Hand-over after the visit to a maker of rack-mounted network switches.

They need a switch stacking cable: shielded copper, with a screw-lock plug at each end. It links the rear stack ports of two switches, so that several work as one. Technicians fit it from the rear aisle. Volume is 50,000 cables a year.

**The port is theirs and fixed**
- 68-way ribbon port, 0.8 mm pitch, two rows of 34 springs. It takes a D-shaped metal nose of 31.4 x 5.2 mm, wide side up, up to 4.5 mm deep.
- It stands 2.8 mm out of a flat panel. Its springs touch 1 mm behind its face.
- Two posts, tapped 4-40 UNC and 12 mm deep from the panel, stand 51 mm apart across and 13 mm in height. The port lies midway across, 0.1 mm above the low post's height. Seen from the aisle, the low post is on the right.
- Ports sit side by side at 55 mm centres.
- A marking 20 mm wide and 5 mm high, centred 11 mm above the port's axis, must stay readable.

**What the cable must do**
- Carry 16 pairs at 2.5 Gb/s and 100 ± 10 ohm, each between grounds. Eight transmit pairs use the top row and eight receive pairs the bottom; transmit must arrive at receive. The screen runs unbroken from port to port.
- Be 3 m long, within 100 mm, and at most 10 mm thick. It turns down the rack at 50 mm radius.
- Plug at most 25 mm high. Nothing stiffer than the cable may stand more than 90 mm off the panel.
- Whole cable at most 600 g.
- Push home first, then lock by hand at 0.2 N m, or with a flat screwdriver. Nothing may drop off.
- Survive 90 N along the cable. With 50 N sideways just behind the plug, it must not rock on the panel.
- Last 200 matings.

Use is indoors and dry. Insulating mouldings round live parts must be V-0.

The designer's answer:

**Two plugs at 55 mm centres**

The posts are 51 mm apart, so a shell that houses both screws is about 59 mm wide. Two plain blocks of that width would collide by 4 mm. The posts' difference in height offers the way out. The low screw gets a block only 9 mm high, and the high screw gets a raised block with 13 mm free beneath it. The next plug's low block slips under, and plugs can then sit about 50 mm apart (29.5 + 20, plus draft).

Neighbouring knobs now lie close, one above the other. The low screw is therefore 63 mm long and the high one 55 mm, which puts the low knob wholly behind the high one when both are tight.

**Screws that wait until the plug is home**

The screw tips reach 9.8 mm past the panel plane into the posts, but the nose enters the port by only 4 mm. Screws that only turned would meet the posts 5.8 mm before the nose met the port, and have to wind the plug in over some 15 turns. Each screw therefore slides back 11 mm, which leaves its tip 1.2 mm behind the panel plane. An 8 mm collar stops it going forward, and a 5 mm keeper inside the block stops it coming out. There is no return spring; the user pushes the screw in.

I size for 0.25 N m, because hands vary. With a torque factor of 0.2 that gives 0.25 / (0.2 x 0.0028) = about 450 N. On its stress area the thread carries 450 / 3.8 mm² = about 120 MPa, which suits free-cutting steel. The screws are turned from bar, knurled, slotted and zinc plated.

**A shell that takes 450 N and screens**

The collars press on 3 mm rear walls, whose peak stress I estimate at 130 MPa. A metallised plastic shell would creep under that, and milled halves are too slow at 100,000 of each a year. Both halves are zinc die castings, copper and nickel plated. The cable takes about 270 g of the 600, so the castings are hollow, with walls mostly of 1 to 2 mm.

The seam lies 8 mm above the flat underside. Every seat in the base opens upward, so the die pulls straight and the parts drop in. Four bought M2.5 x 6 countersunk screws close the shell. The front bosses stand 0.1 mm apart, so that the seam closes first, and a lip on the cover laps it from inside round the board.

**A front that does not rock**

Taking the sideways load to the cable guard's tip, 77.5 mm from the panel, gives 50 N x 77.5 mm = 3.9 N m. If the screws' faces drag (factor 0.27), 0.2 N m yields only about 265 N a screw. With only the low front and the raised block touching the panel, the plug would tip about a slanting line 5.4 and 6.7 mm from the screws: 265 x 12.1 = 3.2 N m, too little.

The cover therefore carries a frame across the front, up to 22 mm high. The plug must then tip about its top or bottom edge, and the screws hold about 265 x 21 = 5.6 N m. A window of 30.8 x 9 mm in the frame leaves the marking in view from straight behind. A slide in the die forms the window and the square front.

**The nose**

A nose cast on the shell, with walls of 1 mm, would leave only 3.2 mm of height inside for the contacts and the port's springs. Instead it is a separate cup, drawn from 0.4 mm steel and nickel plated, which leaves 4.4 mm. Its flange is held in a groove of both halves. Its turned-in mouth leads it into the port.

Inside stands a tongue 1.5 mm thick with 34 flat contacts on each face. The port has the springs, so the contacts can be rigid. They are stamped from 0.2 mm phosphor bronze, with hard gold on the blade. The shell's face is recessed 3 mm, which clears the port by 0.2 mm. The contacts are exposed from 0.3 mm behind the panel plane and the springs stop at 1.8 mm, so the wipe is 1.5 mm.

At 6.8 million contacts a year, pushing them in singly is out. They are stamped on a reel and the insulator is moulded round them. It is PPS-GF40, which bears soldering and is V-0 by nature.

**From 68 contacts to 16 pairs**

Each pair uses four contacts: ground, two signals, ground. Eight pairs fill 32 of the 34 in a row. Wires soldered straight to the tails would need a loose jumper per pair to reach both grounds. A 1 mm, four-layer board between the two rows of tails does this in copper and gives the pairs a ground plane.

A moulded organiser in PA6 V0 snaps onto the board's rear and spaces the pairs at 3.2 mm. UV-cured resin holds the bare ends apart. Pairs on top at one end go to the bottom at the other.

The bought cable has 30 AWG pairs in foil under a braid, 8.5 mm over the jacket. At 28 AWG the 7 mm core would grow by 0.32 / 0.25 to 9 mm, and the cable to about 10.5 mm, over the limit.

**Pull, twist and screen at the cable's end**

A brass tube, tinned, is crimped to a hexagon over the braid and the jacket. A stainless ring under the braid backs up the crimp. Pull goes from this ferrule to a wall in both halves, over about 10 mm²: 90 / 10 = 9 MPa if evenly shared. A key in each half lies 0.1 mm from the ferrule's flats and limits twist to about 2.5 degrees (0.1 / 2.3). The solder joints stay out of the load path.

Two compression-moulded gaskets of conductive silicone, each squeezed by 0.25 mm, join the ferrule to the shell and the shell to the nose.

A slotted TPE boot, 24.5 mm long, spreads the bend where the cable leaves.

**Order of assembly**

1. Thread the boots on the cut cable. Strip each end, fit the ring, crimp the ferrule and stretch on its gasket.
2. Push the shield and its gasket onto the moulded insulator. Slide in the board and solder the tails.
3. Thread the pairs through the organiser and snap it on. Solder the wires and cure the resin.
4. Lay connector, ferrule, boot flange and thumbscrews in the base. Close the cover and drive four screws.
5. Test, label, coil and tie.

**Check against the brief**

- Port fit: drawn to the sizes given. A real port must be measured before tooling.
- 55 mm centres: met, about 50 mm needed.
- Marking: met seen level; the window clears it on all sides. Seen from below, the 13 mm hump over the ferrule begins to cover it almost at once, and hides it wholly from about 6 degrees (5.1 / 51). The maker must say whether switches hang above eye level; if so, the marking must be repeated on a flag label on the cable, behind the boot.
- 100 ± 10 ohm at 2.5 Gb/s: to be tested; estimated at 92 to 102 ohm.
- Unbroken screen: the gaskets join ferrule, both halves and nose; the resistance, and the leakage where the seam meets the gaskets, are to be tested.
- Length: met by cutting, and checked on each cable.
- Thickness: met, 8.5 mm.
- 50 mm bend: to be tested with the boot on.
- Height: met, 22.5 mm over the knobs.
- Depth: met, 77.5 mm to the boot's tip; the long screw drawn back reaches 64.2 mm.
- Mass: estimated at 450 g, to be weighed.
- Push home, then lock by hand; nothing loose: met.
- 0.2 N m: to be tested. The low block's rear wall is the most stressed place, and zinc creeps, so the clamping force must be checked again after months.
- 90 N pull: to be tested at the crimp.
- 50 N sideways: the fresh clamping force suffices by calculation, 5.6 against 3.9 N m; the castings are to be tested. If creep leaves less than about 185 N a screw (3.9 / 0.021), the rear walls must be thickened.
- 200 matings: to be tested, with 0.76 µm of hard gold.
- V-0 mouldings: met by the grades chosen.

Trade-offs I accept: only friction keeps the screws tight, all contacts are of one length so only the shield leads, and nothing seals against water.

design.py (build123d, millimetres) builds the pieces and their assembly, and ends with product, the parts list, where each made piece names the folder of its shop programs. Part 1 of 2:

FILE: design.py
"""Switch stacking cable, 3 m: two die-cast screw-lock plugs on a coiled, shielded cable."""
from functools import cache
from math import cos, radians, sin, tan

from build123d import *


# A plug's own axes: x across the mating face, y back toward the cable, z up from the base's flat side.
# Shell
END_X, BODY_X, REAR_X = 29.5, 20, 10  # half widths: over the screw blocks, the body, the cable exit
FACE_Y, BLOCK_Y, REAR_Y = 3, 24, 53  # recessed face, rear of the screw blocks, cable exit
SEAM_Z, LID_Z, DECK_Z, HUMP_Z = 8, 9, 9.5, 13
TOWER_X, TOWER_Z = 18.2, 13  # inner face of the raised block, and its rise over the low one
FLOOR, WALL, SIDE, RIB, RAMP_L = 1.2, 1.7, 1.4, 1.4, 4
SEAT_Y, SEAT_W, THRUST_WALL = 24.2, 7, 3  # the square seats of the thumbscrews' collars, and the wall under them
LEDGE_X, LEDGE_R = 17.2, 4  # the cover's riser seats on this ledge, so that the seam runs unbroken round the board
LAP_W, LAP_H = 0.9, 0.7  # the cover's lip, which laps the seam from inside
BOSS_GAP = 0.1  # between the front screws' bosses, so that the seam closes first
LIP, BLEND, CORNER, EDGE, ROOT = 1.1, 1, 0.6, 0.4, 0.35
DRAFT_OUT, DRAFT_IN, DRAFT_SHUT = 1, 2, 3  # the last where the die's halves shut on each other
PLAY, FLOAT = 0.1, 0.2  # room a side: PLAY round what is held fast, FLOAT round the thumbscrews and between the castings
PIP_R, PIP_PITCH, CRUSH = 0.3, 11, 0.1  # crush ribs on the mouldings, drawn uncrushed
RISER_X, BULGE_R, GUSSET = 16.8, 4.2, 4
FRAME_X, FRAME_DEPTH, POST_DEPTH, POST_RAKE = 15, 3.5, 8, 1
WINDOW_X, WINDOW_Z, WINDOW_R = (-18.3, 12.5), (11, 20), 1.2
HUMP_Y, HUMP_SLOPE, HUMP_EDGE = 32, 10, 0.8
GRIPS, GRIP_Y, GRIP_PITCH, GRIP_SIZE, GRIP_DEPTH = 3, 44.5, 3.6, (16, 1.5), 0.3

# Shell screws: ISO 7046 M2.5 x 6
SCREW_D, SCREW_L, SCREW_PITCH, SCREW_HEAD_D, SCREW_HEAD_H = 2.5, 6, 0.45, 4.7, 1.5
RECESS_SPAN, RECESS_ROOT, RECESS_DEPTH, RECESS_W = 2.9, 0.8, 1.6, 0.6
SCREW_SUNK, SCREW_SEAT, CLEAR_D, TAP_DRILL = 0.05, 2, 2.9, 2.05
TAP_DEPTH, DRILL_DEPTH = 4.8, 5.5
FRONT_SCREW_Y, EAR_X, EAR_Y, EAR_R, BOSS_R = 10.5, 12, 44.5, 3.5, 2.5

# Thumbscrews, measured from the tip. The thread is taken as 4-40 UNC
JACK_X, JACK_Z, JACK_TRAVEL = 25.5, 4.5, 11  # drawn back, the tips stand behind the lip
JACK_D, JACK_PITCH, JACK_THREAD, JACK_POINT = 2.8, 0.635, 13, 0.7  # within class 2A once plated
JACK_THRUST, JACK_LONG, JACK_SHORT = 34, 63, 55
KEEPER_D, KEEPER_L, JOURNAL_D = 5, 4, 3.8
COLLAR_D, COLLAR_L, SHANK_D, KNOB_D, KNOB_L = 8, 2.5, 4.8, 9.5, 4.2
KNURL_TEETH, KNURL_HELIX, KNURL_CUT = 24, 30, 0.35
SLOT_W, SLOT_DEPTH, BREAK = 1.2, 1.5, 0.4

# Nose: 68-way 0.8 mm ribbon plug for the switch maker's own stack port.
# The port is taken to stand 2.8 out of the panel, clear of the recessed face, with its springs 1 behind its own face: 1.5 of wipe
NOSE_Z, NOSE_Y, NOSE_W, NOSE_H, NOSE_R, NOSE_SLANT = 4.6, -1.2, 31.6, 5.2, 1.5, 15
SHIELD_T, SHIELD_BEND, FLANGE_Y, FLANGE_SIZE = 0.4, 0.4, 5.6, (33.8, 6.6)
MOUTH_L, MOUTH_ANGLE = 0.55, 30  # the shield's mouth is turned in, to lead it into the port
SPIGOT_Y, BACK_Y, SPIGOT_GRIP, SILL_Z = 4, 7.5, 0.02, 3
TONGUE_Y, TONGUE_W, TONGUE_LEAD = -1, 28, (0.5, 0.2)
GROOVE = 0.1  # between the contacts, where the mould's comb holds them on pitch
ARM_X, ARM_Y, ARM_H, FUNNEL = (14, 15.9), 12, 3, 0.3  # slotted arms guide and carry the board
WAYS, PITCH = 34, 0.8
CONTACT_T, CONTACT_W, CONTACT_R, TAIL_W, TAIL_Y = 0.2, 0.4, 0.4, 0.3, 10.5
ROW_GAP = 1.1  # takes the thickest board; solder fills the rest
TOE_Y, TOE_DROP, TOE_ANGLE, TOE_L = 0.3, 0.3, 35, 0.3  # the toe steps down and lies buried in the tongue
FLARE_ANGLE, FLARE_L = 20, 0.4  # the tail's end turns up to let the board in
WAIST_Y, WAIST_L, WAIST_W = 5.5, 1.2, 0.25  # keys the contact into the plastic

# Paddle board, wire organiser and the resin over the wire joints
BOARD_W, BOARD_L, BOARD_T = 30, 12.5, 1
PAIRS, PAIR_PITCH, PAIR_Z = 8, 4 * PITCH, 1.2  # on each side of the board; top pairs of one plug go to bottom pairs of the other
COMB_L, COMB_H, COMB_HOLE = 2.5, 6.6, (2.1, 1.4)
JAW_L, JAW_W, JAW_T = 7, 1, 1
BARB_L, BARB_H = 1.4, 0.3
CATCH_Y, CATCH_W, CATCH_DEPTH, CATCH_R = 13.6, 2, 1.3, 0.5  # the board's edge notches, which the barbs drop into
RESIN_W, RESIN_Y, RESIN_H = 27.4, 14, 1.9

# Cable, ferrule and boot
CABLE_D, CABLE_Z = 8.5, 6.5
JACKET = "#b4b6b8 plastic"
CORE_D, CORE_Y = 7, 38  # the pairs in their overall foil
PAIR_SIZE, PAIR_D, LAY = (1.7, 1.1), 1, 1.3
WIRE_D, INSULATED_D, DRAIN_X = 0.25, 0.75, 1.4  # 30 AWG
FOIL_Y, STRIP_Y, PAD_Y = 19.6, 18, (14.5, 16.7)  # where foil and insulation end, and the wires' pads
FERRULE_Y, BRAID_CRIMP, JACKET_CRIMP = 39, (9.2, 8.4, 5), (8.9, 8.1, 4)  # each crimp: across flats, bore, length
RING_D, RING_T, RING_L = 8, 0.4, 4.5  # the crimp beds the braid from 0.25 to 0.2 on this ring
POCKET_X, SADDLE_X, SADDLE_Y = 14.2, 7.6, 41.8  # the wall before the ferrule, and its gasket's seat
BOOT_L, BOOT_ROOT, BOOT_TIP_D = 24.5, (15, 12.6), 11.2
BOOT_BORE, BOOT_NECK_BORE = 8, 8.3  # the jacket stretches the tail by 6%, and swells the neck just enough for the shell to nip it
BOOT_NECK_D, BOOT_FLANGE = 10.2, (15, 10.4, 1.8)
BOOT_SLOTS, BOOT_SLOT_Y, BOOT_SLOT_PITCH, BOOT_SLOT_W, BOOT_WEB = 7, 4, 2.9, 1.2, 3

# Conductive gaskets carry the screen from the ferrule to the shell and on to the nose; drawn free
SQUEEZE, GROOVE_Y, NOSE_GASKET_L, FERRULE_GASKET_L = 0.25, 4, 1, 2

PLUGS = [Location((-71, -33.5, 57.5), (-173.5, -24.5, -42)), Location((97, -92.5, 28.8), (151, 10.5, 74))]
COIL = [(1.5, -123, 20), (-19, -116, 20.5), (-71.5, -88.5, 5.5), (-114.5, -47.5, 1.5), (-135, 8.5, 0), (-126, 67.5, 1.5),
        (-87.5, 112.5, 1), (-30, 114.5, 7.5), (28, 98, 8.5), (77, 64.5, 9), (101, 9, 15), (97, -49.5, 22.5),
        (64, -99.5, 29), (3, -111.5, 22.5), (-42.5, -90.5, 13), (-79, -54.5, 7), (-101, -9, 2), (-101.5, 42.5, 4.5),
        (-69.5, 83, 6.5), (-19.5, 93, 9), (29, 78, 10), (69.5, 45.5, 9.5), (87.5, -3, 8), (79.5, -52, 16.5),
        (52.5, -94, 28), (3.5, -104, 28), (-53, -89.5, 20.5), (-96, -54, 5.5), (-123.5, -1.5, 0.5), (-115.5, 55.5, 3.5),
        (-76.5, 98.5, 1.5), (-18.5, 109, 0), (39, 96.5, 0), (83.5, 59.5, 0.5), (98, 3, 7), (87, -51, 22.5),
        (57.5, -98, 37), (2.5, -112, 31.5), (-51, -101, 24), (-96.5, -72.5, 14), (-131.5, -30, 7), (-145, 23, 4.5),
        (-137.5, 77.5, 2.5), (-103, 120, 8), (-49.5, 128.5, 13.5), (0, 106, 18), (47.5, 78.5, 11), (82.5, 37.5, 2.5),
        (91, -17.5, 1), (72, -65.5, 10.5), (28.5, -102.5, 20), (3, -104.5, 15.5)]
LABEL_FROM, LABEL_L, LABEL_T, GLUE = 18, 50, 0.1, 0.02
TIE_X, TIE_W, TIE_T, TIE_HEAD, TIE_TAIL = 3, 4.8, 1.2, (8, 7, 4), 8
TIED = (0, 37, 25, 51)  # the points of COIL that the tie bears on

TOP_Z = TOWER_Z + LID_Z
TOWER_SEAM = TOWER_Z + SEAM_Z
BOSS_TOP = TOP_Z - SCREW_SEAT - BOSS_GAP
TOWER_LEAN = TOWER_Z * tan(radians(DRAFT_OUT))
FRAME_LEAN = (TOP_Z - SEAM_Z) * tan(radians(DRAFT_OUT))
BOARD_END = BACK_Y + BOARD_L
FERRULE_AF, FERRULE_L = BRAID_CRIMP[0], BRAID_CRIMP[2] + JACKET_CRIMP[2]
POCKET_Y, BULKHEAD_Y = FERRULE_Y - FLOAT, FERRULE_Y + FERRULE_L
FERRULE_LOW, FERRULE_HIGH = CABLE_Z - FERRULE_AF / 2, CABLE_Z + FERRULE_AF / 2
NOSE_GAP, FERRULE_GAP = NOSE_Z - NOSE_H / 2 - FLOOR, FERRULE_LOW - FLOOR  # what the gaskets are squeezed to
ROOM_Y = (FLANGE_Y - PLAY, SEAT_Y - THRUST_WALL)  # inside the screw blocks
EARS = [(-EAR_X, EAR_Y), (EAR_X, EAR_Y)]
LOW_SCREW, HIGH_SCREW = (-BODY_X, FRONT_SCREW_Y), (BODY_X, FRONT_SCREW_Y)
LOW_JACK, HIGH_JACK = (-JACK_X, JACK_Z), (JACK_X, JACK_Z + TOWER_Z)
KEEPER_END = JACK_THRUST - THRUST_WALL - JACK_TRAVEL
CONTACT_XS = [(k - (WAYS - 1) / 2) * PITCH for k in range(WAYS)]
REARWARD = Rot(-90, 0, 0)  # lays a turned piece's z along the plug's y
PAIR_XS = [(k - (PAIRS - 1) / 2) * PAIR_PITCH for k in range(PAIRS)]


def across(y):
    """The plane square to the cable at y; its normal points to the mating face."""
    return Plane.XZ.offset(-y)


def patch(x0, x1, y0, y1, radius=0):
    """A rectangle between two x and two y."""
    with BuildSketch() as shape:
        with Locations(((x0 + x1) / 2, (y0 + y1) / 2)):
            Rectangle(abs(x1 - x0), abs(y1 - y0))
        if radius:
            fillet(shape.vertices(), radius)
    return shape.sketch


def disc(at, radius):
    with BuildSketch() as shape:
        with Locations(at):
            Circle(radius)
    return shape.sketch


def drafted(profile, z0, z1, angle):
    """The profile at z0, drawn to z1. It narrows on the way by angle, or widens if that is negative."""
    with BuildPart() as prism:
        with BuildSketch(Plane.XY.offset(z0)):
            add(profile)
        extrude(amount=z1 - z0)
        draft(prism.faces() - prism.faces().filter_by(Plane.XY), Plane.XY.offset(z0), angle if z1 > z0 else -angle)
    return prism.part


def pocket(profile, z0, z1, angle):
    """A drafted hollow whose floor, at its narrow end, has round corners."""
    hollow = drafted(profile, z0, z1, angle)
    with BuildPart() as cut:
        add(hollow)
        fillet(cut.faces().filter_by(Plane.XY).sort_by(SortBy.AREA)[0].edges(), ROOT)
    return cut.part


def plan(front, inset=0):
    """The flat body seen from above, with the low screw block."""
    with BuildSketch() as shape:
        Polygon((-END_X, front), (BODY_X, front), (BODY_X, BLOCK_Y), (REAR_X, REAR_Y), (-REAR_X, REAR_Y),
                (-BODY_X, BLOCK_Y), (-END_X, BLOCK_Y), align=None)
        if inset:
            offset(amount=-inset, kind=Kind.INTERSECTION)
    return shape.sketch


def outline():
    """The plan with its two screw ears and round corners."""
    with BuildSketch() as shape:
        add(plan(0))
        with Locations(*EARS):
            Circle(EAR_R)
        fillet(shape.vertices().filter_by_position(Axis.Y, BLOCK_Y + 1, REAR_Y - 1), 3 * CORNER)
        fillet([v for v in shape.vertices() if v.Y > REAR_Y - 0.01 or v.X < 0 and abs(v.Y - BLOCK_Y) < 0.01], CORNER)
    return shape.sketch


def d_shape(grow=0):
    """The nose's keyed outline, wide side up, about its middle."""
    with BuildSketch() as shape:
        Trapezoid(NOSE_W + NOSE_R / 2, NOSE_H, 90 - NOSE_SLANT, rotation=180)
        fillet(shape.vertices(), NOSE_R)
        if grow:
            offset(amount=grow)
    return shape.sketch


def notch(x, z, width, y0, y1):
    """A round-bottomed notch that opens upward, for what is laid into the base."""
    lean = SEAM_Z * tan(radians(DRAFT_IN))
    with BuildPart() as cut:
        with BuildSketch(across(y1)):
            with Locations((x, z)):
                Circle(width / 2)
                Polygon((-width / 2, 0), (width / 2, 0), (width / 2 + lean, SEAM_Z), (-width / 2 - lean, SEAM_Z), align=None)
        extrude(amount=y1 - y0)
    return cut.part


def cross_wall(half, z):
    """The wall before the ferrule, from the floor or roof at z to the seam, with round roots."""
    lean = abs(SEAM_Z - z) * tan(radians(DRAFT_IN))
    with BuildPart() as wall:
        with BuildSketch(Plane.YZ) as section:
            Polygon((POCKET_Y - RIB, z), (POCKET_Y, z), (POCKET_Y - lean, SEAM_Z), (POCKET_Y - RIB + lean, SEAM_Z), align=None)
            add(patch(POCKET_Y - RIB - EDGE, POCKET_Y + EDGE, z, z + (PLAY if z > SEAM_Z else -PLAY)))
            fillet(section.vertices().filter_by_position(Axis.X, POCKET_Y - RIB - PLAY, POCKET_Y + PLAY).filter_by_position(Axis.Y, z - PLAY, z + PLAY), ROOT)
        extrude(amount=half, both=True)
    return wall.part


def saddle(z):
    """The seat of the ferrule's gasket, from the floor or roof at z to the seam."""
    with BuildPart() as seat:
        add(drafted(patch(-SADDLE_X, SADDLE_X, POCKET_Y - RIB / 2, SADDLE_Y), z, SEAM_Z, DRAFT_IN))
        with BuildSketch(across(SADDLE_Y)):
            with Locations((0, CABLE_Z)):
                corner = RegularPolygon(FERRULE_AF / 2 + FERRULE_GAP, 6, major_radius=False).radius
        extrude(amount=SADDLE_Y, mode=Mode.SUBTRACT)
        if z < CABLE_Z:  # open above the hexagon's corners
            add(drafted(patch(-corner, corner, 0, REAR_Y), CABLE_Z, SEAM_Z, -DRAFT_IN), mode=Mode.SUBTRACT)
    return seat.part


def countersink(at, z, way):
    """The seat of a shell screw that enters at height z and points along way (1 up, -1 down)."""
    rim = SCREW_SUNK + SCREW_HEAD_H - (SCREW_HEAD_D - SCREW_D) / 2
    top = SCREW_HEAD_D / 2 + rim
    with BuildPart() as cut:
        with BuildSketch(Plane((*at, z), x_dir=(1, 0, 0), z_dir=(0, -way, 0))):
            Polygon((0, 0), (top, 0), (CLEAR_D / 2, top - CLEAR_D / 2), (CLEAR_D / 2, SCREW_SEAT), (0, SCREW_SEAT), align=None)
        revolve(axis=Axis((*at, 0), (0, 0, 1)))
    return cut.part


def blind_thread(at, z, way):
    """A tapped hole with the drill's run-out and point."""
    with BuildPart() as cut:
        with BuildSketch(Plane((*at, z), x_dir=(1, 0, 0), z_dir=(0, -way, 0))):
            Polygon((0, 0), (SCREW_D / 2, 0), (SCREW_D / 2, TAP_DEPTH), (TAP_DRILL / 2, TAP_DEPTH), (TAP_DRILL / 2, DRILL_DEPTH),
                    (0, DRILL_DEPTH + 0.3 * TAP_DRILL), align=None)
        revolve(axis=Axis((*at, 0), (0, 0, 1)))
    return cut.part


def underpass():
    """The room under the raised block, where the neighbouring plug's low block lies."""
    return drafted(patch(BODY_X - PLAY, END_X + 4, -3, BLOCK_Y + 3), 0, TOWER_Z, DRAFT_SHUT)


def tower_room():
    """The room that the base's raised block takes under the cover."""
    x = TOWER_X + TOWER_SEAM * tan(radians(DRAFT_SHUT)) - FLOAT
    with BuildSketch() as shape:
        add(patch(x, END_X + 2, -2, BLOCK_Y - TOWER_LEAN + FLOAT))
        add(patch(FRAME_X, x, -2, FACE_Y - EDGE))
        add(disc(HIGH_SCREW, BOSS_R + PLAY))
    return drafted(shape.sketch, TOWER_SEAM, SEAM_Z, -DRAFT_SHUT)


def chamber():
    """The floor of the room inside the base."""
    with BuildSketch() as room:
        add(plan(ROOM_Y[0] - WALL, WALL))
        add(patch(-END_X, -BODY_X + WALL, 0, BLOCK_Y), mode=Mode.SUBTRACT)
        add(patch(SIDE - END_X, 0, *ROOM_Y))
        add(patch(LEDGE_X, END_X, 0, REAR_Y), mode=Mode.SUBTRACT)
        add(disc(HIGH_SCREW, LEDGE_R), mode=Mode.SUBTRACT)
        with Locations(*EARS):
            Circle(BOSS_R + EDGE, mode=Mode.SUBTRACT)
        fillet(room.vertices(), CORNER)
    return room.sketch


@cache
def make_base():
    with BuildPart() as tower:
        add(drafted(patch(TOWER_X, END_X, 0, BLOCK_Y), 0, TOWER_SEAM - FLOAT, DRAFT_OUT))
        add(drafted(patch(0, TOWER_X, -1, REAR_Y), 0, TOWER_SEAM, -DRAFT_SHUT), mode=Mode.SUBTRACT)
        add(pocket(patch(TOWER_X + THRUST_WALL, END_X - SIDE, *ROOM_Y, CORNER), TOWER_Z + FLOOR, TOWER_SEAM, -DRAFT_IN), mode=Mode.SUBTRACT)
        add(drafted(disc(HIGH_SCREW, BOSS_R + CORNER), BOSS_TOP, TOWER_SEAM, -DRAFT_IN), mode=Mode.SUBTRACT)
        add(drafted(disc(HIGH_SCREW, BOSS_R), BOSS_TOP, FLOOR, -DRAFT_IN))
        split(bisect_by=Plane.XY.offset(FLOOR))
    with BuildPart() as base:
        add(drafted(outline(), 0, SEAM_Z, DRAFT_OUT))
        fillet(base.edges().group_by(Axis.Z)[0], EDGE)
        add(pocket(chamber(), FLOOR, SEAM_Z, -DRAFT_IN), mode=Mode.SUBTRACT)
        add(tower.part)
        add(underpass(), mode=Mode.SUBTRACT)
        # The face stands back behind two lips, which bear on the switch's panel in one plane with the cover's front
        add(drafted(patch(JACK_X - SEAT_W / 2, JACK_X + SEAT_W / 2, 0, FACE_Y), TOWER_Z, TOWER_Z + LIP, DRAFT_OUT))
        add(drafted(patch(-END_X - 1, BODY_X - LIP, -1, FACE_Y), LIP, TOWER_SEAM, -DRAFT_IN), mode=Mode.SUBTRACT)
        add(drafted(patch(0, END_X + 1, -1, FACE_Y + 2 * TOWER_LEAN), TOWER_Z + LIP, TOWER_SEAM, -DRAFT_IN), mode=Mode.SUBTRACT)
        with BuildSketch(across(SEAT_Y)):  # the collars' seats
            for x, z in (LOW_JACK, HIGH_JACK):
                add(patch(x - SEAT_W / 2, x + SEAT_W / 2, max(z - JACK_Z, EDGE), z - JACK_Z + SEAM_Z - FLOAT))
        extrude(amount=RIB)
        # The sill behind the insulator, and the lugs beside the organiser
        add(drafted(patch(-FLANGE_SIZE[0] / 2, TOWER_X, BACK_Y + PLAY, BACK_Y + PLAY + RIB), FLOOR, SILL_Z, DRAFT_IN))
        for side in (1, -1):
            add(drafted(patch(side * (BOARD_W / 2 + PLAY), side * (BODY_X - LIP), BOARD_END + EDGE, BOARD_END + COMB_L), FLOOR, SILL_Z, DRAFT_IN))
        # The ferrule's seat and key, between the walls that take the cable's push and pull
        add(cross_wall(POCKET_X, FLOOR))
        add(saddle(FLOOR))
        add(drafted(patch(-FERRULE_AF / 4, FERRULE_AF / 4, SADDLE_Y, BULKHEAD_Y + EDGE), FLOOR, FERRULE_LOW - PLAY, DRAFT_IN))
        add(drafted(patch(-REAR_X - CORNER, REAR_X + CORNER, BULKHEAD_Y, BULKHEAD_Y + RIB), FLOOR, SEAM_Z, DRAFT_IN))
        add(drafted(disc(LOW_SCREW, EAR_R - EDGE), FLOOR, SCREW_SEAT - BOSS_GAP, DRAFT_IN))
        # Notches for the nose and its gasket, the thumbscrews, the cable and the boot
        for room, y in ((PLAY, 0), (NOSE_GAP, GROOVE_Y)):
            with BuildSketch(across(FLANGE_Y + SHIELD_T)):
                with Locations((0, NOSE_Z)):
                    add(d_shape(room))
                    add(patch(-NOSE_W / 2 - room, NOSE_W / 2 + room, NOSE_H / 2 - NOSE_R, SEAM_Z))
            extrude(amount=FLANGE_Y + SHIELD_T - y, mode=Mode.SUBTRACT)
        for x, z in (LOW_JACK, HIGH_JACK):
            add(notch(x, z, JACK_D + 2 * FLOAT, 0, FRONT_SCREW_Y), mode=Mode.SUBTRACT)
            add(notch(x, z, JOURNAL_D + 2 * FLOAT, ROOM_Y[1] - EDGE, SEAT_Y), mode=Mode.SUBTRACT)
        add(notch(0, CABLE_Z, RING_D, POCKET_Y - RIB, POCKET_Y), mode=Mode.SUBTRACT)
        add(notch(0, CABLE_Z, CABLE_D + PLAY, BULKHEAD_Y, BULKHEAD_Y + RIB), mode=Mode.SUBTRACT)
        add(notch(0, CABLE_Z, BOOT_NECK_D, REAR_Y - WALL - ROOT, REAR_Y), mode=Mode.SUBTRACT)
        # Screw holes
        add(countersink(LOW_SCREW, 0, 1), mode=Mode.SUBTRACT)
        add(blind_thread(HIGH_SCREW, BOSS_TOP, -1), mode=Mode.SUBTRACT)
        with Locations(*EARS):
            Cylinder(SCREW_D / 2, 2 * SEAM_Z, mode=Mode.SUBTRACT)
    return base.part


def window():
    """The opening in the cover's frame, with draft toward the mating face."""
    with BuildPart() as cut:
        with BuildSketch(across(FRAME_DEPTH)):
            add(patch(*WINDOW_X, *WINDOW_Z, WINDOW_R))
        extrude(amount=FRAME_DEPTH)
        draft(cut.faces() - cut.faces().filter_by(Plane.XZ), across(0), -DRAFT_IN)
    return cut.part

@cache
def make_cover():
    ear_z = SEAM_Z + SCREW_SEAT
    with BuildSketch() as deck:
        add(outline())
        add(patch(-END_X - 1, -BODY_X, -1, REAR_Y), mode=Mode.SUBTRACT)
    with BuildSketch() as hump_plan:
        add(plan(0, EDGE))
        add(patch(-END_X, END_X, 0, HUMP_Y), mode=Mode.SUBTRACT)
    with BuildPart() as hump:
        add(drafted(hump_plan.sketch, LID_Z, HUMP_Z, HUMP_SLOPE))
        chamfer(hump.edges().group_by(Axis.Z)[-1], HUMP_EDGE)
        with BuildSketch(Plane.XY.offset(HUMP_Z)):
            with Locations((0, GRIP_Y)), GridLocations(0, GRIP_PITCH, 1, GRIPS):
                SlotOverall(*GRIP_SIZE)
        extrude(amount=-GRIP_DEPTH, mode=Mode.SUBTRACT)
    with BuildSketch() as hollow:
        add(plan(0, WALL))
        add(patch(-END_X, END_X, 0, HUMP_Y + WALL), mode=Mode.SUBTRACT)
        with Locations(*EARS):
            Circle(EAR_R + EDGE, mode=Mode.SUBTRACT)
        fillet(hollow.vertices(), 2 * CORNER)
    with BuildSketch() as lap:  # a lip along the board's room, and a pad over the low thumbscrew
        add(offset(chamber(), (SEAM_Z - FLOOR) * tan(radians(DRAFT_IN)) - PLAY, mode=Mode.PRIVATE))
        add(offset(chamber(), -LAP_W, mode=Mode.PRIVATE) & patch(-LEDGE_X, END_X, 0, REAR_Y), mode=Mode.SUBTRACT)
        add(patch(-LEDGE_X, END_X, 0, BACK_Y + FLOAT), mode=Mode.SUBTRACT)
        add(patch(-END_X, END_X, HUMP_Y + RIB, REAR_Y), mode=Mode.SUBTRACT)
    with BuildPart() as cover:
        add(drafted(outline(), SEAM_Z, LID_Z, DRAFT_OUT))
        add(drafted(deck.sketch, SEAM_Z, DECK_Z, DRAFT_OUT))
        add(hump.part)
        fillet(cover.edges().filter_by(Axis.X).filter_by_position(Axis.Z, DECK_Z - PLAY, DECK_Z + PLAY).sort_by(Axis.Y)[1], ROOT)
        for ear in EARS:
            add(drafted(disc(ear, EAR_R - PLAY), SEAM_Z, ear_z, DRAFT_OUT))
            add(drafted(disc(ear, EAR_R - CORNER), ear_z, HUMP_Z, -DRAFT_IN), mode=Mode.SUBTRACT)
        # Window frame, riser and the raised block's lid
        with BuildSketch(mode=Mode.PRIVATE) as upright:
            add(patch(-BODY_X, RISER_X, -1, FRAME_DEPTH))
            add(patch(WINDOW_X[1] + EDGE, RISER_X, -1, FACE_Y + WALL))
            add(patch(RISER_X, END_X, -1, BLOCK_Y))
            add(disc(HIGH_SCREW, BULGE_R))
        add(drafted(upright.sketch, SEAM_Z, TOP_Z, DRAFT_OUT))
        split(bisect_by=across(0), keep=Keep.BOTTOM)  # the front bears on the panel, so it is square; the window's slide forms it
        for x, y, reach in ((-BODY_X, POST_DEPTH, POST_RAKE), (RISER_X, BLOCK_Y + GUSSET, GUSSET)):  # raked gussets
            with BuildSketch(Plane.XY.offset(SEAM_Z)):
                add(patch(x, x + WALL, y - reach - GUSSET, y))
            with BuildSketch(Plane.XY.offset(TOP_Z)):
                add(patch(x + FRAME_LEAN, x + WALL - FRAME_LEAN, y - reach - GUSSET, y - reach))
            loft(ruled=True)
        roots = cover.edges().filter_by_position(Axis.Z, DECK_Z - PLAY, DECK_Z + PLAY).filter_by_position(Axis.Y, EDGE, BLOCK_Y)
        fillet(roots.filter_by_position(Axis.X, WALL - BODY_X - PLAY, RISER_X + PLAY), ROOT)
        post_x = FRAME_LEAN - BODY_X
        with BuildSketch(across(POST_DEPTH)):  # the frame's round corner
            add(patch(-BODY_X, post_x + BLEND, TOP_Z - BLEND, TOP_Z))
            add(disc((post_x + BLEND, TOP_Z - BLEND), BLEND), mode=Mode.SUBTRACT)
        extrude(amount=POST_DEPTH, mode=Mode.SUBTRACT)
        with BuildSketch(across(POST_DEPTH - EDGE)):  # and its blend into the low lid
            add(patch(-BODY_X - BLEND, EDGE - BODY_X, LID_Z, LID_Z + BLEND))
            add(disc((-BODY_X - BLEND + PLAY, LID_Z + BLEND), BLEND), mode=Mode.SUBTRACT)
        extrude(amount=POST_DEPTH - EDGE)
        add(tower_room(), mode=Mode.SUBTRACT)
        add(window(), mode=Mode.SUBTRACT)
        # Under the hump: the ferrule's walls, seat and key, the room for the boot's flange, and the arches
        roof = HUMP_Z - FLOOR
        add(pocket(hollow.sketch, SEAM_Z, roof, HUMP_SLOPE), mode=Mode.SUBTRACT)
        with BuildSketch(Plane.YZ):  # a ramp over the fanning pairs
            Polygon((HUMP_Y - RAMP_L / 2, SEAM_Z), (HUMP_Y + RAMP_L / 2, SEAM_Z), (HUMP_Y + RAMP_L / 2, SEAM_Z + FLOOR), align=None)
        extrude(amount=BOOT_FLANGE[0] / 2, both=True, mode=Mode.SUBTRACT)
        add(drafted(patch(-BOOT_FLANGE[0] / 2 - EDGE, BOOT_FLANGE[0] / 2 + EDGE, BULKHEAD_Y, REAR_Y - WALL + FLOAT, CORNER),
                    SEAM_Z, roof, DRAFT_IN), mode=Mode.SUBTRACT)
        add(cross_wall(POCKET_X - CORNER, roof))
        add(saddle(roof))
        add(drafted(patch(-FERRULE_AF / 4, FERRULE_AF / 4, SADDLE_Y, BULKHEAD_Y + EDGE), roof, FERRULE_HIGH + PLAY, DRAFT_IN))
        add(drafted(patch(-REAR_X, REAR_X, BULKHEAD_Y, BULKHEAD_Y + RIB), roof, SEAM_Z, DRAFT_IN))
        for d, y0, y1 in ((RING_D, POCKET_Y - RIB, POCKET_Y), (CABLE_D + PLAY, BULKHEAD_Y, BULKHEAD_Y + RIB), (BOOT_NECK_D, BULKHEAD_Y + RIB, REAR_Y)):
            with BuildSketch(across(y1)):
                add(disc((0, CABLE_Z), d / 2))
            extrude(amount=y1 - y0, mode=Mode.SUBTRACT)
        # The lips that locate the cover, and the tabs that close the base's notches
        for lip in lap.faces():
            add(drafted(lip, SEAM_Z, SEAM_Z - LAP_H, DRAFT_IN))
        add(drafted(patch(TOWER_X + THRUST_WALL, END_X - SIDE, *ROOM_Y, CORNER), TOWER_SEAM, TOWER_SEAM - LAP_H, DRAFT_IN))
        for (x, z), shift in ((LOW_JACK, 0), (HIGH_JACK, TOWER_LEAN)):
            seam, front, rear = z - JACK_Z + SEAM_Z, FACE_Y + EDGE + 2 * shift, BLOCK_Y - EDGE
            for d, y in ((JACK_D, (front, ROOM_Y[0] - PLAY)), (JOURNAL_D, (ROOM_Y[1] + EDGE, rear))):
                add(drafted(patch(x - d / 2, x + d / 2, *y), seam, z + d / 2 + FLOAT, DRAFT_IN))
                add(drafted(patch(x - d / 2, x + d / 2, sum(y) / 2, FRONT_SCREW_Y), seam, seam - LAP_H, DRAFT_IN))
        add(drafted(patch(-NOSE_W / 2, NOSE_W / 2, FACE_Y + FLOAT, GROOVE_Y), SEAM_Z, NOSE_Z + NOSE_H / 2 + PLAY, DRAFT_IN))
        add(drafted(patch(-ARM_X[0], ARM_X[0], BACK_Y + PLAY, BACK_Y + PLAY + RIB), SEAM_Z, SEAM_Z - RIB, DRAFT_IN))
        # Screw bosses and holes
        add(drafted(disc(LOW_SCREW, BOSS_R), SCREW_SEAT, SEAM_Z, -DRAFT_IN))
        add(drafted(disc(HIGH_SCREW, BOSS_R + EDGE), TOP_Z - SCREW_SEAT, TOWER_SEAM, -DRAFT_IN))
        add(blind_thread(LOW_SCREW, SCREW_SEAT, 1), mode=Mode.SUBTRACT)
        add(countersink(HIGH_SCREW, TOP_Z, -1), mode=Mode.SUBTRACT)
        for ear in EARS:
            add(countersink(ear, ear_z, -1), mode=Mode.SUBTRACT)
    return cover.part


def thumbscrew(length):
    """Along z from the tip: thread, keeper, journal, thrust collar, shank and knurled knob."""
    steps = [(JACK_D, KEEPER_END - KEEPER_L), (KEEPER_D, KEEPER_END), (JOURNAL_D, JACK_THRUST),
             (COLLAR_D, JACK_THRUST + COLLAR_L), (SHANK_D, length - KNOB_L), (KNOB_D, length)]
    with BuildPart() as screw:
        with BuildSketch(Plane.XZ) as section:
            start = 0
            for d, end in steps:
                add(patch(0, d / 2, start, end))
                start = end
            chamfer(section.vertices().filter_by_position(Axis.X, COLLAR_D / 2, KNOB_D), BREAK)
            chamfer(section.vertices().group_by(Axis.Y)[0].sort_by(Axis.X)[-1], JACK_POINT)
        revolve(axis=Axis.Z)
        for hand in (1, -1):  # diamond knurl
            groove = Pos(KNOB_D / 2, 0, length - KNOB_L / 2) * Rot(hand * KNURL_HELIX, 0, 45)
            with Locations([Rot(0, 0, 360 * k / KNURL_TEETH) * groove for k in range(KNURL_TEETH)]):
                Box(KNURL_CUT, KNURL_CUT, 2 * KNOB_L, mode=Mode.SUBTRACT)
        with Locations((0, 0, length)):
            Box(KNOB_D, SLOT_W, 2 * SLOT_DEPTH, mode=Mode.SUBTRACT)
    return screw.part


def make_long_thumbscrew():
    return thumbscrew(JACK_LONG)


def make_short_thumbscrew():
    return thumbscrew(JACK_SHORT)


def make_shell_screw():
    with BuildPart() as screw:
        with BuildSketch(Plane.XZ) as section:
            rim = SCREW_HEAD_H - (SCREW_HEAD_D - SCREW_D) / 2
            Polygon((0, 0), (0, -SCREW_L), (SCREW_D / 2, -SCREW_L), (SCREW_D / 2, -SCREW_HEAD_H),
                    (SCREW_HEAD_D / 2, -rim), (SCREW_HEAD_D / 2, 0), align=None)
            chamfer(section.vertices().group_by(Axis.Y)[0].sort_by(Axis.X)[-1], BREAK)
        revolve(axis=Axis.Z)
        for plane in (Plane.XZ, Plane.YZ):  # cross recess H1
            with BuildSketch(plane):
                Polygon((-RECESS_SPAN / 2, 0), (-RECESS_ROOT / 2, -RECESS_DEPTH), (RECESS_ROOT / 2, -RECESS_DEPTH), (RECESS_SPAN / 2, 0), align=None)
            extrude(amount=RECESS_W / 2, both=True, mode=Mode.SUBTRACT)
    return screw.part


# The connector's pieces share an origin on the nose's axis, in the plane of the lip.
def nose_form(grow, root_y, mouth_y):
    """The shield's outside, or what lies grow from it, from its root to a mouth that turns in."""
    knee = NOSE_Y + MOUTH_L - grow * tan(radians(MOUTH_ANGLE / 2))
    with BuildPart() as form:
        with BuildSketch(across(root_y)):
            add(d_shape(grow))
        extrude(amount=root_y - knee)
        extrude(form.faces().sort_by(Axis.Y)[0], knee - mouth_y, taper=MOUTH_ANGLE)
    return form.part


def make_nose_shield():
    with BuildPart() as shield:
        with BuildSketch(across(FLANGE_Y + SHIELD_T)):
            RectangleRounded(*FLANGE_SIZE, NOSE_R)
        extrude(amount=SHIELD_T)
        add(nose_form(0, FLANGE_Y, NOSE_Y))
        fillet(shield.faces().filter_by(Plane.XZ).sort_by(Axis.Y)[1].inner_wires()[0].edges(), SHIELD_BEND)
        add(nose_form(-SHIELD_T, FLANGE_Y + SHIELD_T, NOSE_Y), mode=Mode.SUBTRACT)
        fillet(shield.faces().sort_by(Axis.Y)[-1].inner_wires()[0].edges(), SHIELD_BEND + SHIELD_T)
    return shield.part


def make_nose_gasket():  # along z
    with BuildPart() as gasket:
        with BuildSketch():
            add(d_shape(NOSE_GAP + SQUEEZE))
            add(d_shape(), mode=Mode.SUBTRACT)
        extrude(amount=NOSE_GASKET_L)
    return gasket.part


BEND_R = CONTACT_R + CONTACT_T / 2  # of the contact's middle line
KNEE_Y = TOE_Y - BEND_R * tan(radians(TOE_ANGLE / 2))
HEEL_Y = KNEE_Y - TOE_DROP / tan(radians(TOE_ANGLE))
FOOT_Y = HEEL_Y - (TOE_Y - KNEE_Y)  # from here forward the toe is flat


@cache
def make_contact():
    z, lead = (ROW_GAP + CONTACT_T) / 2, BEND_R * tan(radians(FLARE_ANGLE / 2))
    end = (TAIL_Y + lead + (lead + FLARE_L) * cos(radians(FLARE_ANGLE)), z + (lead + FLARE_L) * sin(radians(FLARE_ANGLE)))
    with BuildPart() as contact:
        with BuildSketch(Plane.YZ):
            with BuildLine():
                FilletPolyline((FOOT_Y - TOE_L, z - TOE_DROP), (HEEL_Y, z - TOE_DROP), (KNEE_Y, z), (TAIL_Y + lead, z), end, radius=BEND_R)
            trace(line_width=CONTACT_T)
        extrude(amount=CONTACT_W / 2, both=True)
        with BuildSketch():
            for width, y in ((WAIST_W, (WAIST_Y - WAIST_L / 2, WAIST_Y + WAIST_L / 2)), (TAIL_W, (BACK_Y, ARM_Y))):
                for side in (1, -1):
                    add(patch(side * width / 2, side * CONTACT_W, *y))
        extrude(amount=ROW_GAP, mode=Mode.SUBTRACT)
    return contact.part


CONTACTS = [Rot(0, turn, 0) * Pos(x, 0, 0) for turn in (0, 180) for x in CONTACT_XS]


def crush_ribs(height):
    """Three round ribs on the top and three on the bottom of a section, which reach CRUSH past that height."""
    with BuildSketch() as ribs:
        with GridLocations(PIP_PITCH, height + 2 * (CRUSH - PIP_R), 3, 2):
            Circle(PIP_R)
    return ribs.sketch


@cache
def insulator_body():
    """The insulator with its contacts' room filled."""
    face = ROW_GAP / 2 + CONTACT_T
    with BuildPart() as body:
        with BuildSketch(across(SPIGOT_Y)):
            Rectangle(TONGUE_W, 2 * face)
        extrude(amount=SPIGOT_Y - TONGUE_Y)
        tip = body.faces().sort_by(Axis.Y)[0]
        chamfer(tip.edges(), *reversed(TONGUE_LEAD), reference=tip)
        with BuildSketch(across(SPIGOT_Y)):
            with GridLocations(PITCH, 2 * face, WAYS + 1, 2):
                Rectangle(PITCH - CONTACT_W, 2 * GROOVE)
        extrude(amount=SPIGOT_Y - TONGUE_Y, mode=Mode.SUBTRACT)
        with BuildSketch(across(FOOT_Y)):  # a row of holes, left by the pins that hold both toes and press the contacts on the steel
            with GridLocations(PITCH, 0, WAYS, 1):
                Rectangle(CONTACT_W, ROW_GAP - 2 * TOE_DROP)
        extrude(amount=FOOT_Y - TONGUE_Y, mode=Mode.SUBTRACT)
        with BuildSketch(across(FLANGE_Y + SHIELD_T)):  # the spigot grips the shield
            add(d_shape(SPIGOT_GRIP - SHIELD_T))
            add(crush_ribs(NOSE_H - 2 * SHIELD_T))
        extrude(amount=FLANGE_Y + SHIELD_T - SPIGOT_Y)
        with BuildSketch(across(BACK_Y)):
            RectangleRounded(*FLANGE_SIZE, NOSE_R)
        extrude(amount=BACK_Y - FLANGE_Y - SHIELD_T)
        with BuildPart() as arm:
            with BuildSketch(across(BACK_Y)):
                add(patch(*ARM_X, -ARM_H / 2, ARM_H / 2))
                add(patch(0, (BOARD_W + PLAY) / 2, -ROW_GAP / 2, ROW_GAP / 2), mode=Mode.SUBTRACT)
            extrude(amount=BACK_Y - ARM_Y, taper=DRAFT_OUT / 2)
            chamfer(arm.edges().group_by(Axis.Y)[-1].filter_by_position(Axis.Z, -ARM_H / 4, ARM_H / 4).sort_by(Axis.X)[:-1], FUNNEL)
            mirror(about=Plane.YZ)
    return body.part


def make_insulator():
    with BuildPart() as insulator:
        add(insulator_body())
        with Locations(*CONTACTS):
            add(make_contact(), mode=Mode.SUBTRACT)
    return insulator.part


def make_paddle_board():
    with BuildPart() as board:
        with BuildSketch():
            add(patch(-BOARD_W / 2, BOARD_W / 2, BACK_Y, BOARD_END))
            with Locations((0, CATCH_Y)), GridLocations(BOARD_W, 0, 2, 1):
                RectangleRounded(2 * CATCH_DEPTH, CATCH_W, CATCH_R, mode=Mode.SUBTRACT)
        extrude(amount=BOARD_T)
    return board.part


def between_jaws():
    """The room between the organiser's two pairs of jaws, which widens toward their tips."""
    with BuildSketch() as shape:
        with Locations((0, BOARD_END - JAW_L / 2)):
            Trapezoid(BOARD_W - 2 * JAW_W, JAW_L, 90 - DRAFT_OUT)
    return shape.sketch


def make_wire_organiser():
    gap, tip = ROW_GAP / 2, BOARD_END - JAW_L
    barb = tip + BARB_L
    with BuildPart() as comb:
        with BuildSketch(Plane.YZ):  # barbed jaws, over and under the board
            Polygon((BOARD_END, gap), (BOARD_END, gap + JAW_T), (tip, gap + JAW_T), (tip, gap + BARB_H),
                    (barb - EDGE, BOARD_T / 2 - BARB_H), (barb, BOARD_T / 2 - BARB_H), (barb, gap), align=None)
            mirror(about=Plane.XZ)
        extrude(amount=BOARD_W / 2, both=True)
        extrude(between_jaws(), COMB_H, both=True, mode=Mode.SUBTRACT)
        with BuildSketch(across(BOARD_END + COMB_L)):
            RectangleRounded(BOARD_W, COMB_H, CORNER)
            add(crush_ribs(SEAM_Z - FLOOR - CRUSH))  # both halves of the shell bear on these
            with GridLocations(PAIR_PITCH, 2 * PAIR_Z, PAIRS, 2):
                SlotOverall(*COMB_HOLE, mode=Mode.SUBTRACT)
        extrude(amount=COMB_L)
        chamfer([edge for hole in comb.faces().sort_by(Axis.Y)[-1].inner_wires() for edge in hole.edges()], FUNNEL)
    return comb.part


def make_ferrule():  # as crimped, along z
    with BuildPart() as ferrule:
        for z, (flats, bore, length) in ((0, BRAID_CRIMP), (BRAID_CRIMP[2], JACKET_CRIMP)):
            with BuildSketch(Plane.XY.offset(z)):
                RegularPolygon(flats / 2, 6, major_radius=False)
                Circle(bore / 2, mode=Mode.SUBTRACT)
            extrude(amount=length)
    return ferrule.part


def make_ferrule_gasket():  # along z
    with BuildPart() as gasket:
        with BuildSketch():
            RegularPolygon(FERRULE_AF / 2 + FERRULE_GAP + SQUEEZE, 6, major_radius=False)
            RegularPolygon(FERRULE_AF / 2, 6, major_radius=False, mode=Mode.SUBTRACT)
        extrude(amount=FERRULE_GASKET_L)
    return gasket.part


def make_support_ring():  # along z
    with BuildPart() as ring:
        with BuildSketch():
            Circle(RING_D / 2)
            Circle(RING_D / 2 - RING_T, mode=Mode.SUBTRACT)
        extrude(amount=RING_L)
    return ring.part


def make_boot():
    """Along y from the shell's rear face."""
    width, height, thick = BOOT_FLANGE
    with BuildPart() as boot:
        with BuildSketch(across(0)):
            Ellipse(BOOT_ROOT[0] / 2, BOOT_ROOT[1] / 2)
        with BuildSketch(across(BOOT_L)):
            Circle(BOOT_TIP_D / 2)
        loft()
        for k in range(BOOT_SLOTS):  # pairs of slots, each a quarter turn from the last
            with BuildSketch(across(BOOT_SLOT_Y + k * BOOT_SLOT_PITCH + BOOT_SLOT_W / 2)):
                Circle(BOOT_ROOT[0])
                Rectangle(BOOT_WEB, 2 * BOOT_ROOT[0], rotation=90 * k, mode=Mode.SUBTRACT)
            extrude(amount=BOOT_SLOT_W, mode=Mode.SUBTRACT)
        with BuildSketch(across(0)):
            Circle(BOOT_NECK_D / 2)
        extrude(amount=WALL)
        with BuildSketch(across(-WALL)):
            RectangleRounded(width, height, height / 3)
        extrude(amount=thick)
        with BuildSketch(across(0)):
            Circle(BOOT_BORE / 2)
        extrude(amount=-BOOT_L, mode=Mode.SUBTRACT)
        with BuildSketch(across(EDGE)):
            Circle(BOOT_NECK_BORE / 2)
        extrude(amount=BOOT_L, mode=Mode.SUBTRACT)
        chamfer(boot.faces().sort_by(Axis.Y)[-1].inner_wires()[0].edges(), EDGE)  # leads the jacket in
    return boot.part


def point(plug, *xyz):
    return (plug * Pos(*xyz)).position


def direction(plug, *xyz):
    return point(plug, *xyz) - plug.position


def strand(points, run, d):
    """A wire that swings through the points, toward the mating face, and then runs on straight."""
    with BuildPart() as wire:
        with BuildLine():
            Spline(*points, tangents=[(0, -1, 0)] * 2)
            Line(points[-1], Vector(points[-1]) - (0, run, 0))
        with BuildSketch(Plane(points[0], z_dir=(0, -1, 0))):
            Circle(d / 2)
        sweep()
    return wire.part

@cache
def pair_end():
    """One pair over the board. Its drain crosses to the side while the cores are still insulated."""
    pad_z, run = (BOARD_T + WIRE_D) / 2 - GLUE, PAD_Y[1] - PAD_Y[0] - EDGE
    groove_z = PAIR_Z + INSULATED_D / 2
    with BuildPart() as pair:
        with BuildSketch(across(BOARD_END + COMB_L)):
            with Locations((0, PAIR_Z)):
                SlotOverall(*PAIR_SIZE)
        extrude(amount=BOARD_END + COMB_L - FOIL_Y)
        for x in (-PITCH / 2, PITCH / 2):
            with BuildSketch(across(FOIL_Y)):
                add(disc((x, PAIR_Z), INSULATED_D / 2))
            extrude(amount=FOIL_Y - STRIP_Y)
            add(strand([(x, STRIP_Y + PLAY, PAIR_Z), (x, PAD_Y[1], pad_z)], run, WIRE_D))
        add(strand([(0, FOIL_Y + PLAY, groove_z), (PITCH / 2, FOIL_Y - PITCH, groove_z + WIRE_D), (DRAIN_X, STRIP_Y, PAIR_Z),
                    (DRAIN_X, PAD_Y[1], pad_z)], run, WIRE_D))
    return pair.part


def make_cable_end():
    """The ferrule grips the jacket's end and the braid on its ring; the pairs fan out, pass the organiser and lie on the board's pads."""
    layers = ((CABLE_D, REAR_Y + BOOT_L - BULKHEAD_Y), JACKET_CRIMP[1:], BRAID_CRIMP[1:], (CORE_D, FERRULE_Y - CORE_Y))
    with BuildPart() as end:
        y = REAR_Y + BOOT_L
        for d, length in layers:
            with BuildSketch(across(y)):
                add(disc((0, CABLE_Z), d / 2))
            extrude(amount=length)
            y -= length
        add(Pos(0, FERRULE_Y, CABLE_Z) * REARWARD * make_support_ring(), mode=Mode.SUBTRACT)
        for side in (1, -1):
            for k, x in enumerate(PAIR_XS):
                layer = 0.5 + (k + (x > 0) + (side > 0)) % 2
                start = ((k // 2 - 1.5) * LAY, CORE_Y + EDGE, CABLE_Z + side * layer * LAY)
                add(strand([start, (x, BOARD_END + COMB_L, NOSE_Z + side * PAIR_Z)], EDGE, PAIR_D))
        add([Pos(x, 0, NOSE_Z) * Rot(0, turn, 0) * pair_end() for x in PAIR_XS for turn in (0, 180)])
    return end.part


def make_potting():
    """A bead of resin on one side of the board. It holds the pairs' ends and keeps their bare wires apart."""
    with BuildPart() as bead:
        with BuildSketch(Plane.XY.offset(BOARD_T / 2)):
            add(patch(-RESIN_W / 2, RESIN_W / 2, RESIN_Y, BOARD_END))
        extrude(amount=RESIN_H)
        fillet(bead.edges().group_by(Axis.Z)[-1].sort_by(Axis.Y)[:-1], CORNER)
        add([Pos(x, 0, 0) * pair_end() for x in PAIR_XS], mode=Mode.SUBTRACT)
    return bead.part


def coil_points():
    first, second = (point(plug, 0, REAR_Y + BOOT_L, CABLE_Z) for plug in PLUGS)
    return [second, *[Vector(x, y, z + CABLE_D / 2) for x, y, z in COIL], first]


@cache
def coil_line():
    with BuildLine() as line:
        Spline(*coil_points(), tangents=[direction(PLUGS[1], 0, 1, 0), direction(PLUGS[0], 0, -1, 0)], tangent_scalars=(1, 1))
    return line.edge()


def make_label():
    line = coil_line().trim(LABEL_FROM / coil_line().length, (LABEL_FROM + LABEL_L) / coil_line().length)
    with BuildPart() as label:
        with BuildSketch(Plane(line @ 0, z_dir=line % 0)):
            Circle(CABLE_D / 2 + GLUE + LABEL_T)
            Circle(CABLE_D / 2 + GLUE, mode=Mode.SUBTRACT)
        sweep(path=line)
    return label.part


def bundle(turns, reach):
    """The width of the tie, filled out to reach from the middles of the turns that it bears on."""
    ways = [coil_line().tangent_at(turn) for turn in turns]
    with BuildPart() as band:
        for x in (TIE_X - TIE_W / 2, TIE_X + TIE_W / 2):
            corners = [turn + way * ((x - turn.X) / way.X) for turn, way in zip(turns, ways)]
            with BuildSketch(Plane.YZ.offset(x)):
                Polygon(*[(corner.Y, corner.Z) for corner in reversed(corners)], align=None)
                offset(amount=reach)
        loft(ruled=True)
    return band.part


def make_coil_tie():
    turns = [Vector(COIL[k]) + (0, 0, CABLE_D / 2) for k in TIED]
    inside, side = CABLE_D / 2 + GLUE + LABEL_T, turns[1] - turns[0]
    seat = Plane(turns[1], x_dir=(1, 0, 0), z_dir=(0, -side.Z, side.Y))
    with BuildPart() as tie:
        add(bundle(turns, inside + TIE_T))
        with BuildSketch(seat.offset(inside)):  # the locking head
            with Locations((0, -TIE_HEAD[1] / 3)):
                RectangleRounded(*TIE_HEAD[:2], TIE_T)
        extrude(amount=TIE_HEAD[2])
        with BuildSketch(seat.offset(inside + TIE_T / 2)):  # the cut tail
            add(patch(-TIE_W / 2 + EDGE, TIE_W / 2 - EDGE, -side.length - TIE_TAIL, 0))
        extrude(amount=TIE_T)
        add(bundle(turns, inside), mode=Mode.SUBTRACT)
    return tie.part


def assembly_steps(n):
    """Building plug n + 1 onto its end of the cable."""
    plug, k = PLUGS[n], n + 1
    up, down, front, back = (direction(plug, *way) for way in ((0, 0, 1), (0, 0, -1), (0, -1, 0), (0, 1, 0)))
    return [
        {"put": [f"Cable end-{k}"], "from": back, "travel": 10},
        {"put": [f"Boot-{k}"], "along": f"Cable end-{k}"},
        {"put": [f"Support ring-{k}"], "along": f"Cable end-{k}"},  # the braid is then dressed over it
        {"put": [f"Ferrule-{k}"], "along": f"Cable end-{k}"},
        {"put": [f"Ferrule gasket-{k}"], "along": f"Cable end-{k}"},
        {"put": [f"Wire organiser-{k}"], "along": f"Cable end-{k}"},
        {"group": f"connector {k}", "steps": [
            {"put": contacts(n)},
            {"put": [f"Insulator-{k}"], "from": front, "travel": 15},  # moulded round the contacts, not slid on
            {"put": [f"Nose shield-{k}"], "from": front, "travel": 10},
            {"put": [f"Nose gasket-{k}"], "from": front, "travel": 10},
            {"put": [f"Paddle board-{k}"], "from": back, "travel": 10}]},
        {"put": [f"@connector {k}"], "from": front, "travel": 10},  # the wires are laid on their pads and soldered after this
        *[{"put": [bead], "in_place": "poured"} for bead in beads(n)],
        {"put": [f"Base-{k}"], "from": down, "travel": 25},
        {"put": [f"Long thumbscrew-{k}", f"Short thumbscrew-{k}"], "from": up, "travel": 25},
        {"put": [f"Cover-{k}"], "from": up, "travel": 25},
        {"put": [f"Shell screw-{4 * n + 1}"], "from": down, "travel": 8},
        {"put": [f"Shell screw-{4 * n + i}" for i in (2, 3, 4)], "from": up, "travel": 8}]


def contacts(n):
    return [f"Contact-{n * len(CONTACTS) + i + 1}" for i in range(len(CONTACTS))]


def beads(n):
    return [f"Potting-{2 * n + 1}", f"Potting-{2 * n + 2}"]


def plug_joins(n):
    k = n + 1
    return [[f"Ferrule-{k}", f"Cable end-{k}", "crimp"], [f"Support ring-{k}", f"Cable end-{k}", "crimp"],
            [f"Nose shield-{k}", f"Insulator-{k}", "press"],
            [f"Wire organiser-{k}", f"Paddle board-{k}", "snap"], [f"Cable end-{k}", f"Paddle board-{k}", "solder"],
            *[[bead, f"{piece}-{k}", "glue"] for bead in beads(n) for piece in ("Paddle board", "Cable end")],
            *[[f"Insulator-{k}", contact, "overmould"] for contact in contacts(n)],
            *[[contact, f"Paddle board-{k}", "solder"] for contact in contacts(n)]]


if __name__ == "__main__":
    base, cover, boot, ferrule, shell_screw = make_base(), make_cover(), make_boot(), make_ferrule(), make_shell_screw()
    long_screw, short_screw = make_long_thumbscrew(), make_short_thumbscrew()
    shield, insulator, contact = make_nose_shield(), make_insulator(), make_contact()
    board, organiser, ring, cable_end = make_paddle_board(), make_wire_organiser(), make_support_ring(), make_cable_end()
    nose_gasket, ferrule_gasket, potting = make_nose_gasket(), make_ferrule_gasket(), make_potting()
    noses = [plug * Pos(0, 0, NOSE_Z) for plug in PLUGS]
    low, high = (Pos(x, SEAT_Y - JACK_THRUST, z) * REARWARD for x, z in (LOW_JACK, HIGH_JACK))
    seats = [Pos(*LOW_SCREW, SCREW_SUNK) * Rot(180, 0, 0), Pos(*HIGH_SCREW, TOP_Z - SCREW_SUNK),
             *[Pos(*ear, SEAM_Z + SCREW_SEAT - SCREW_SUNK) for ear in EARS]]
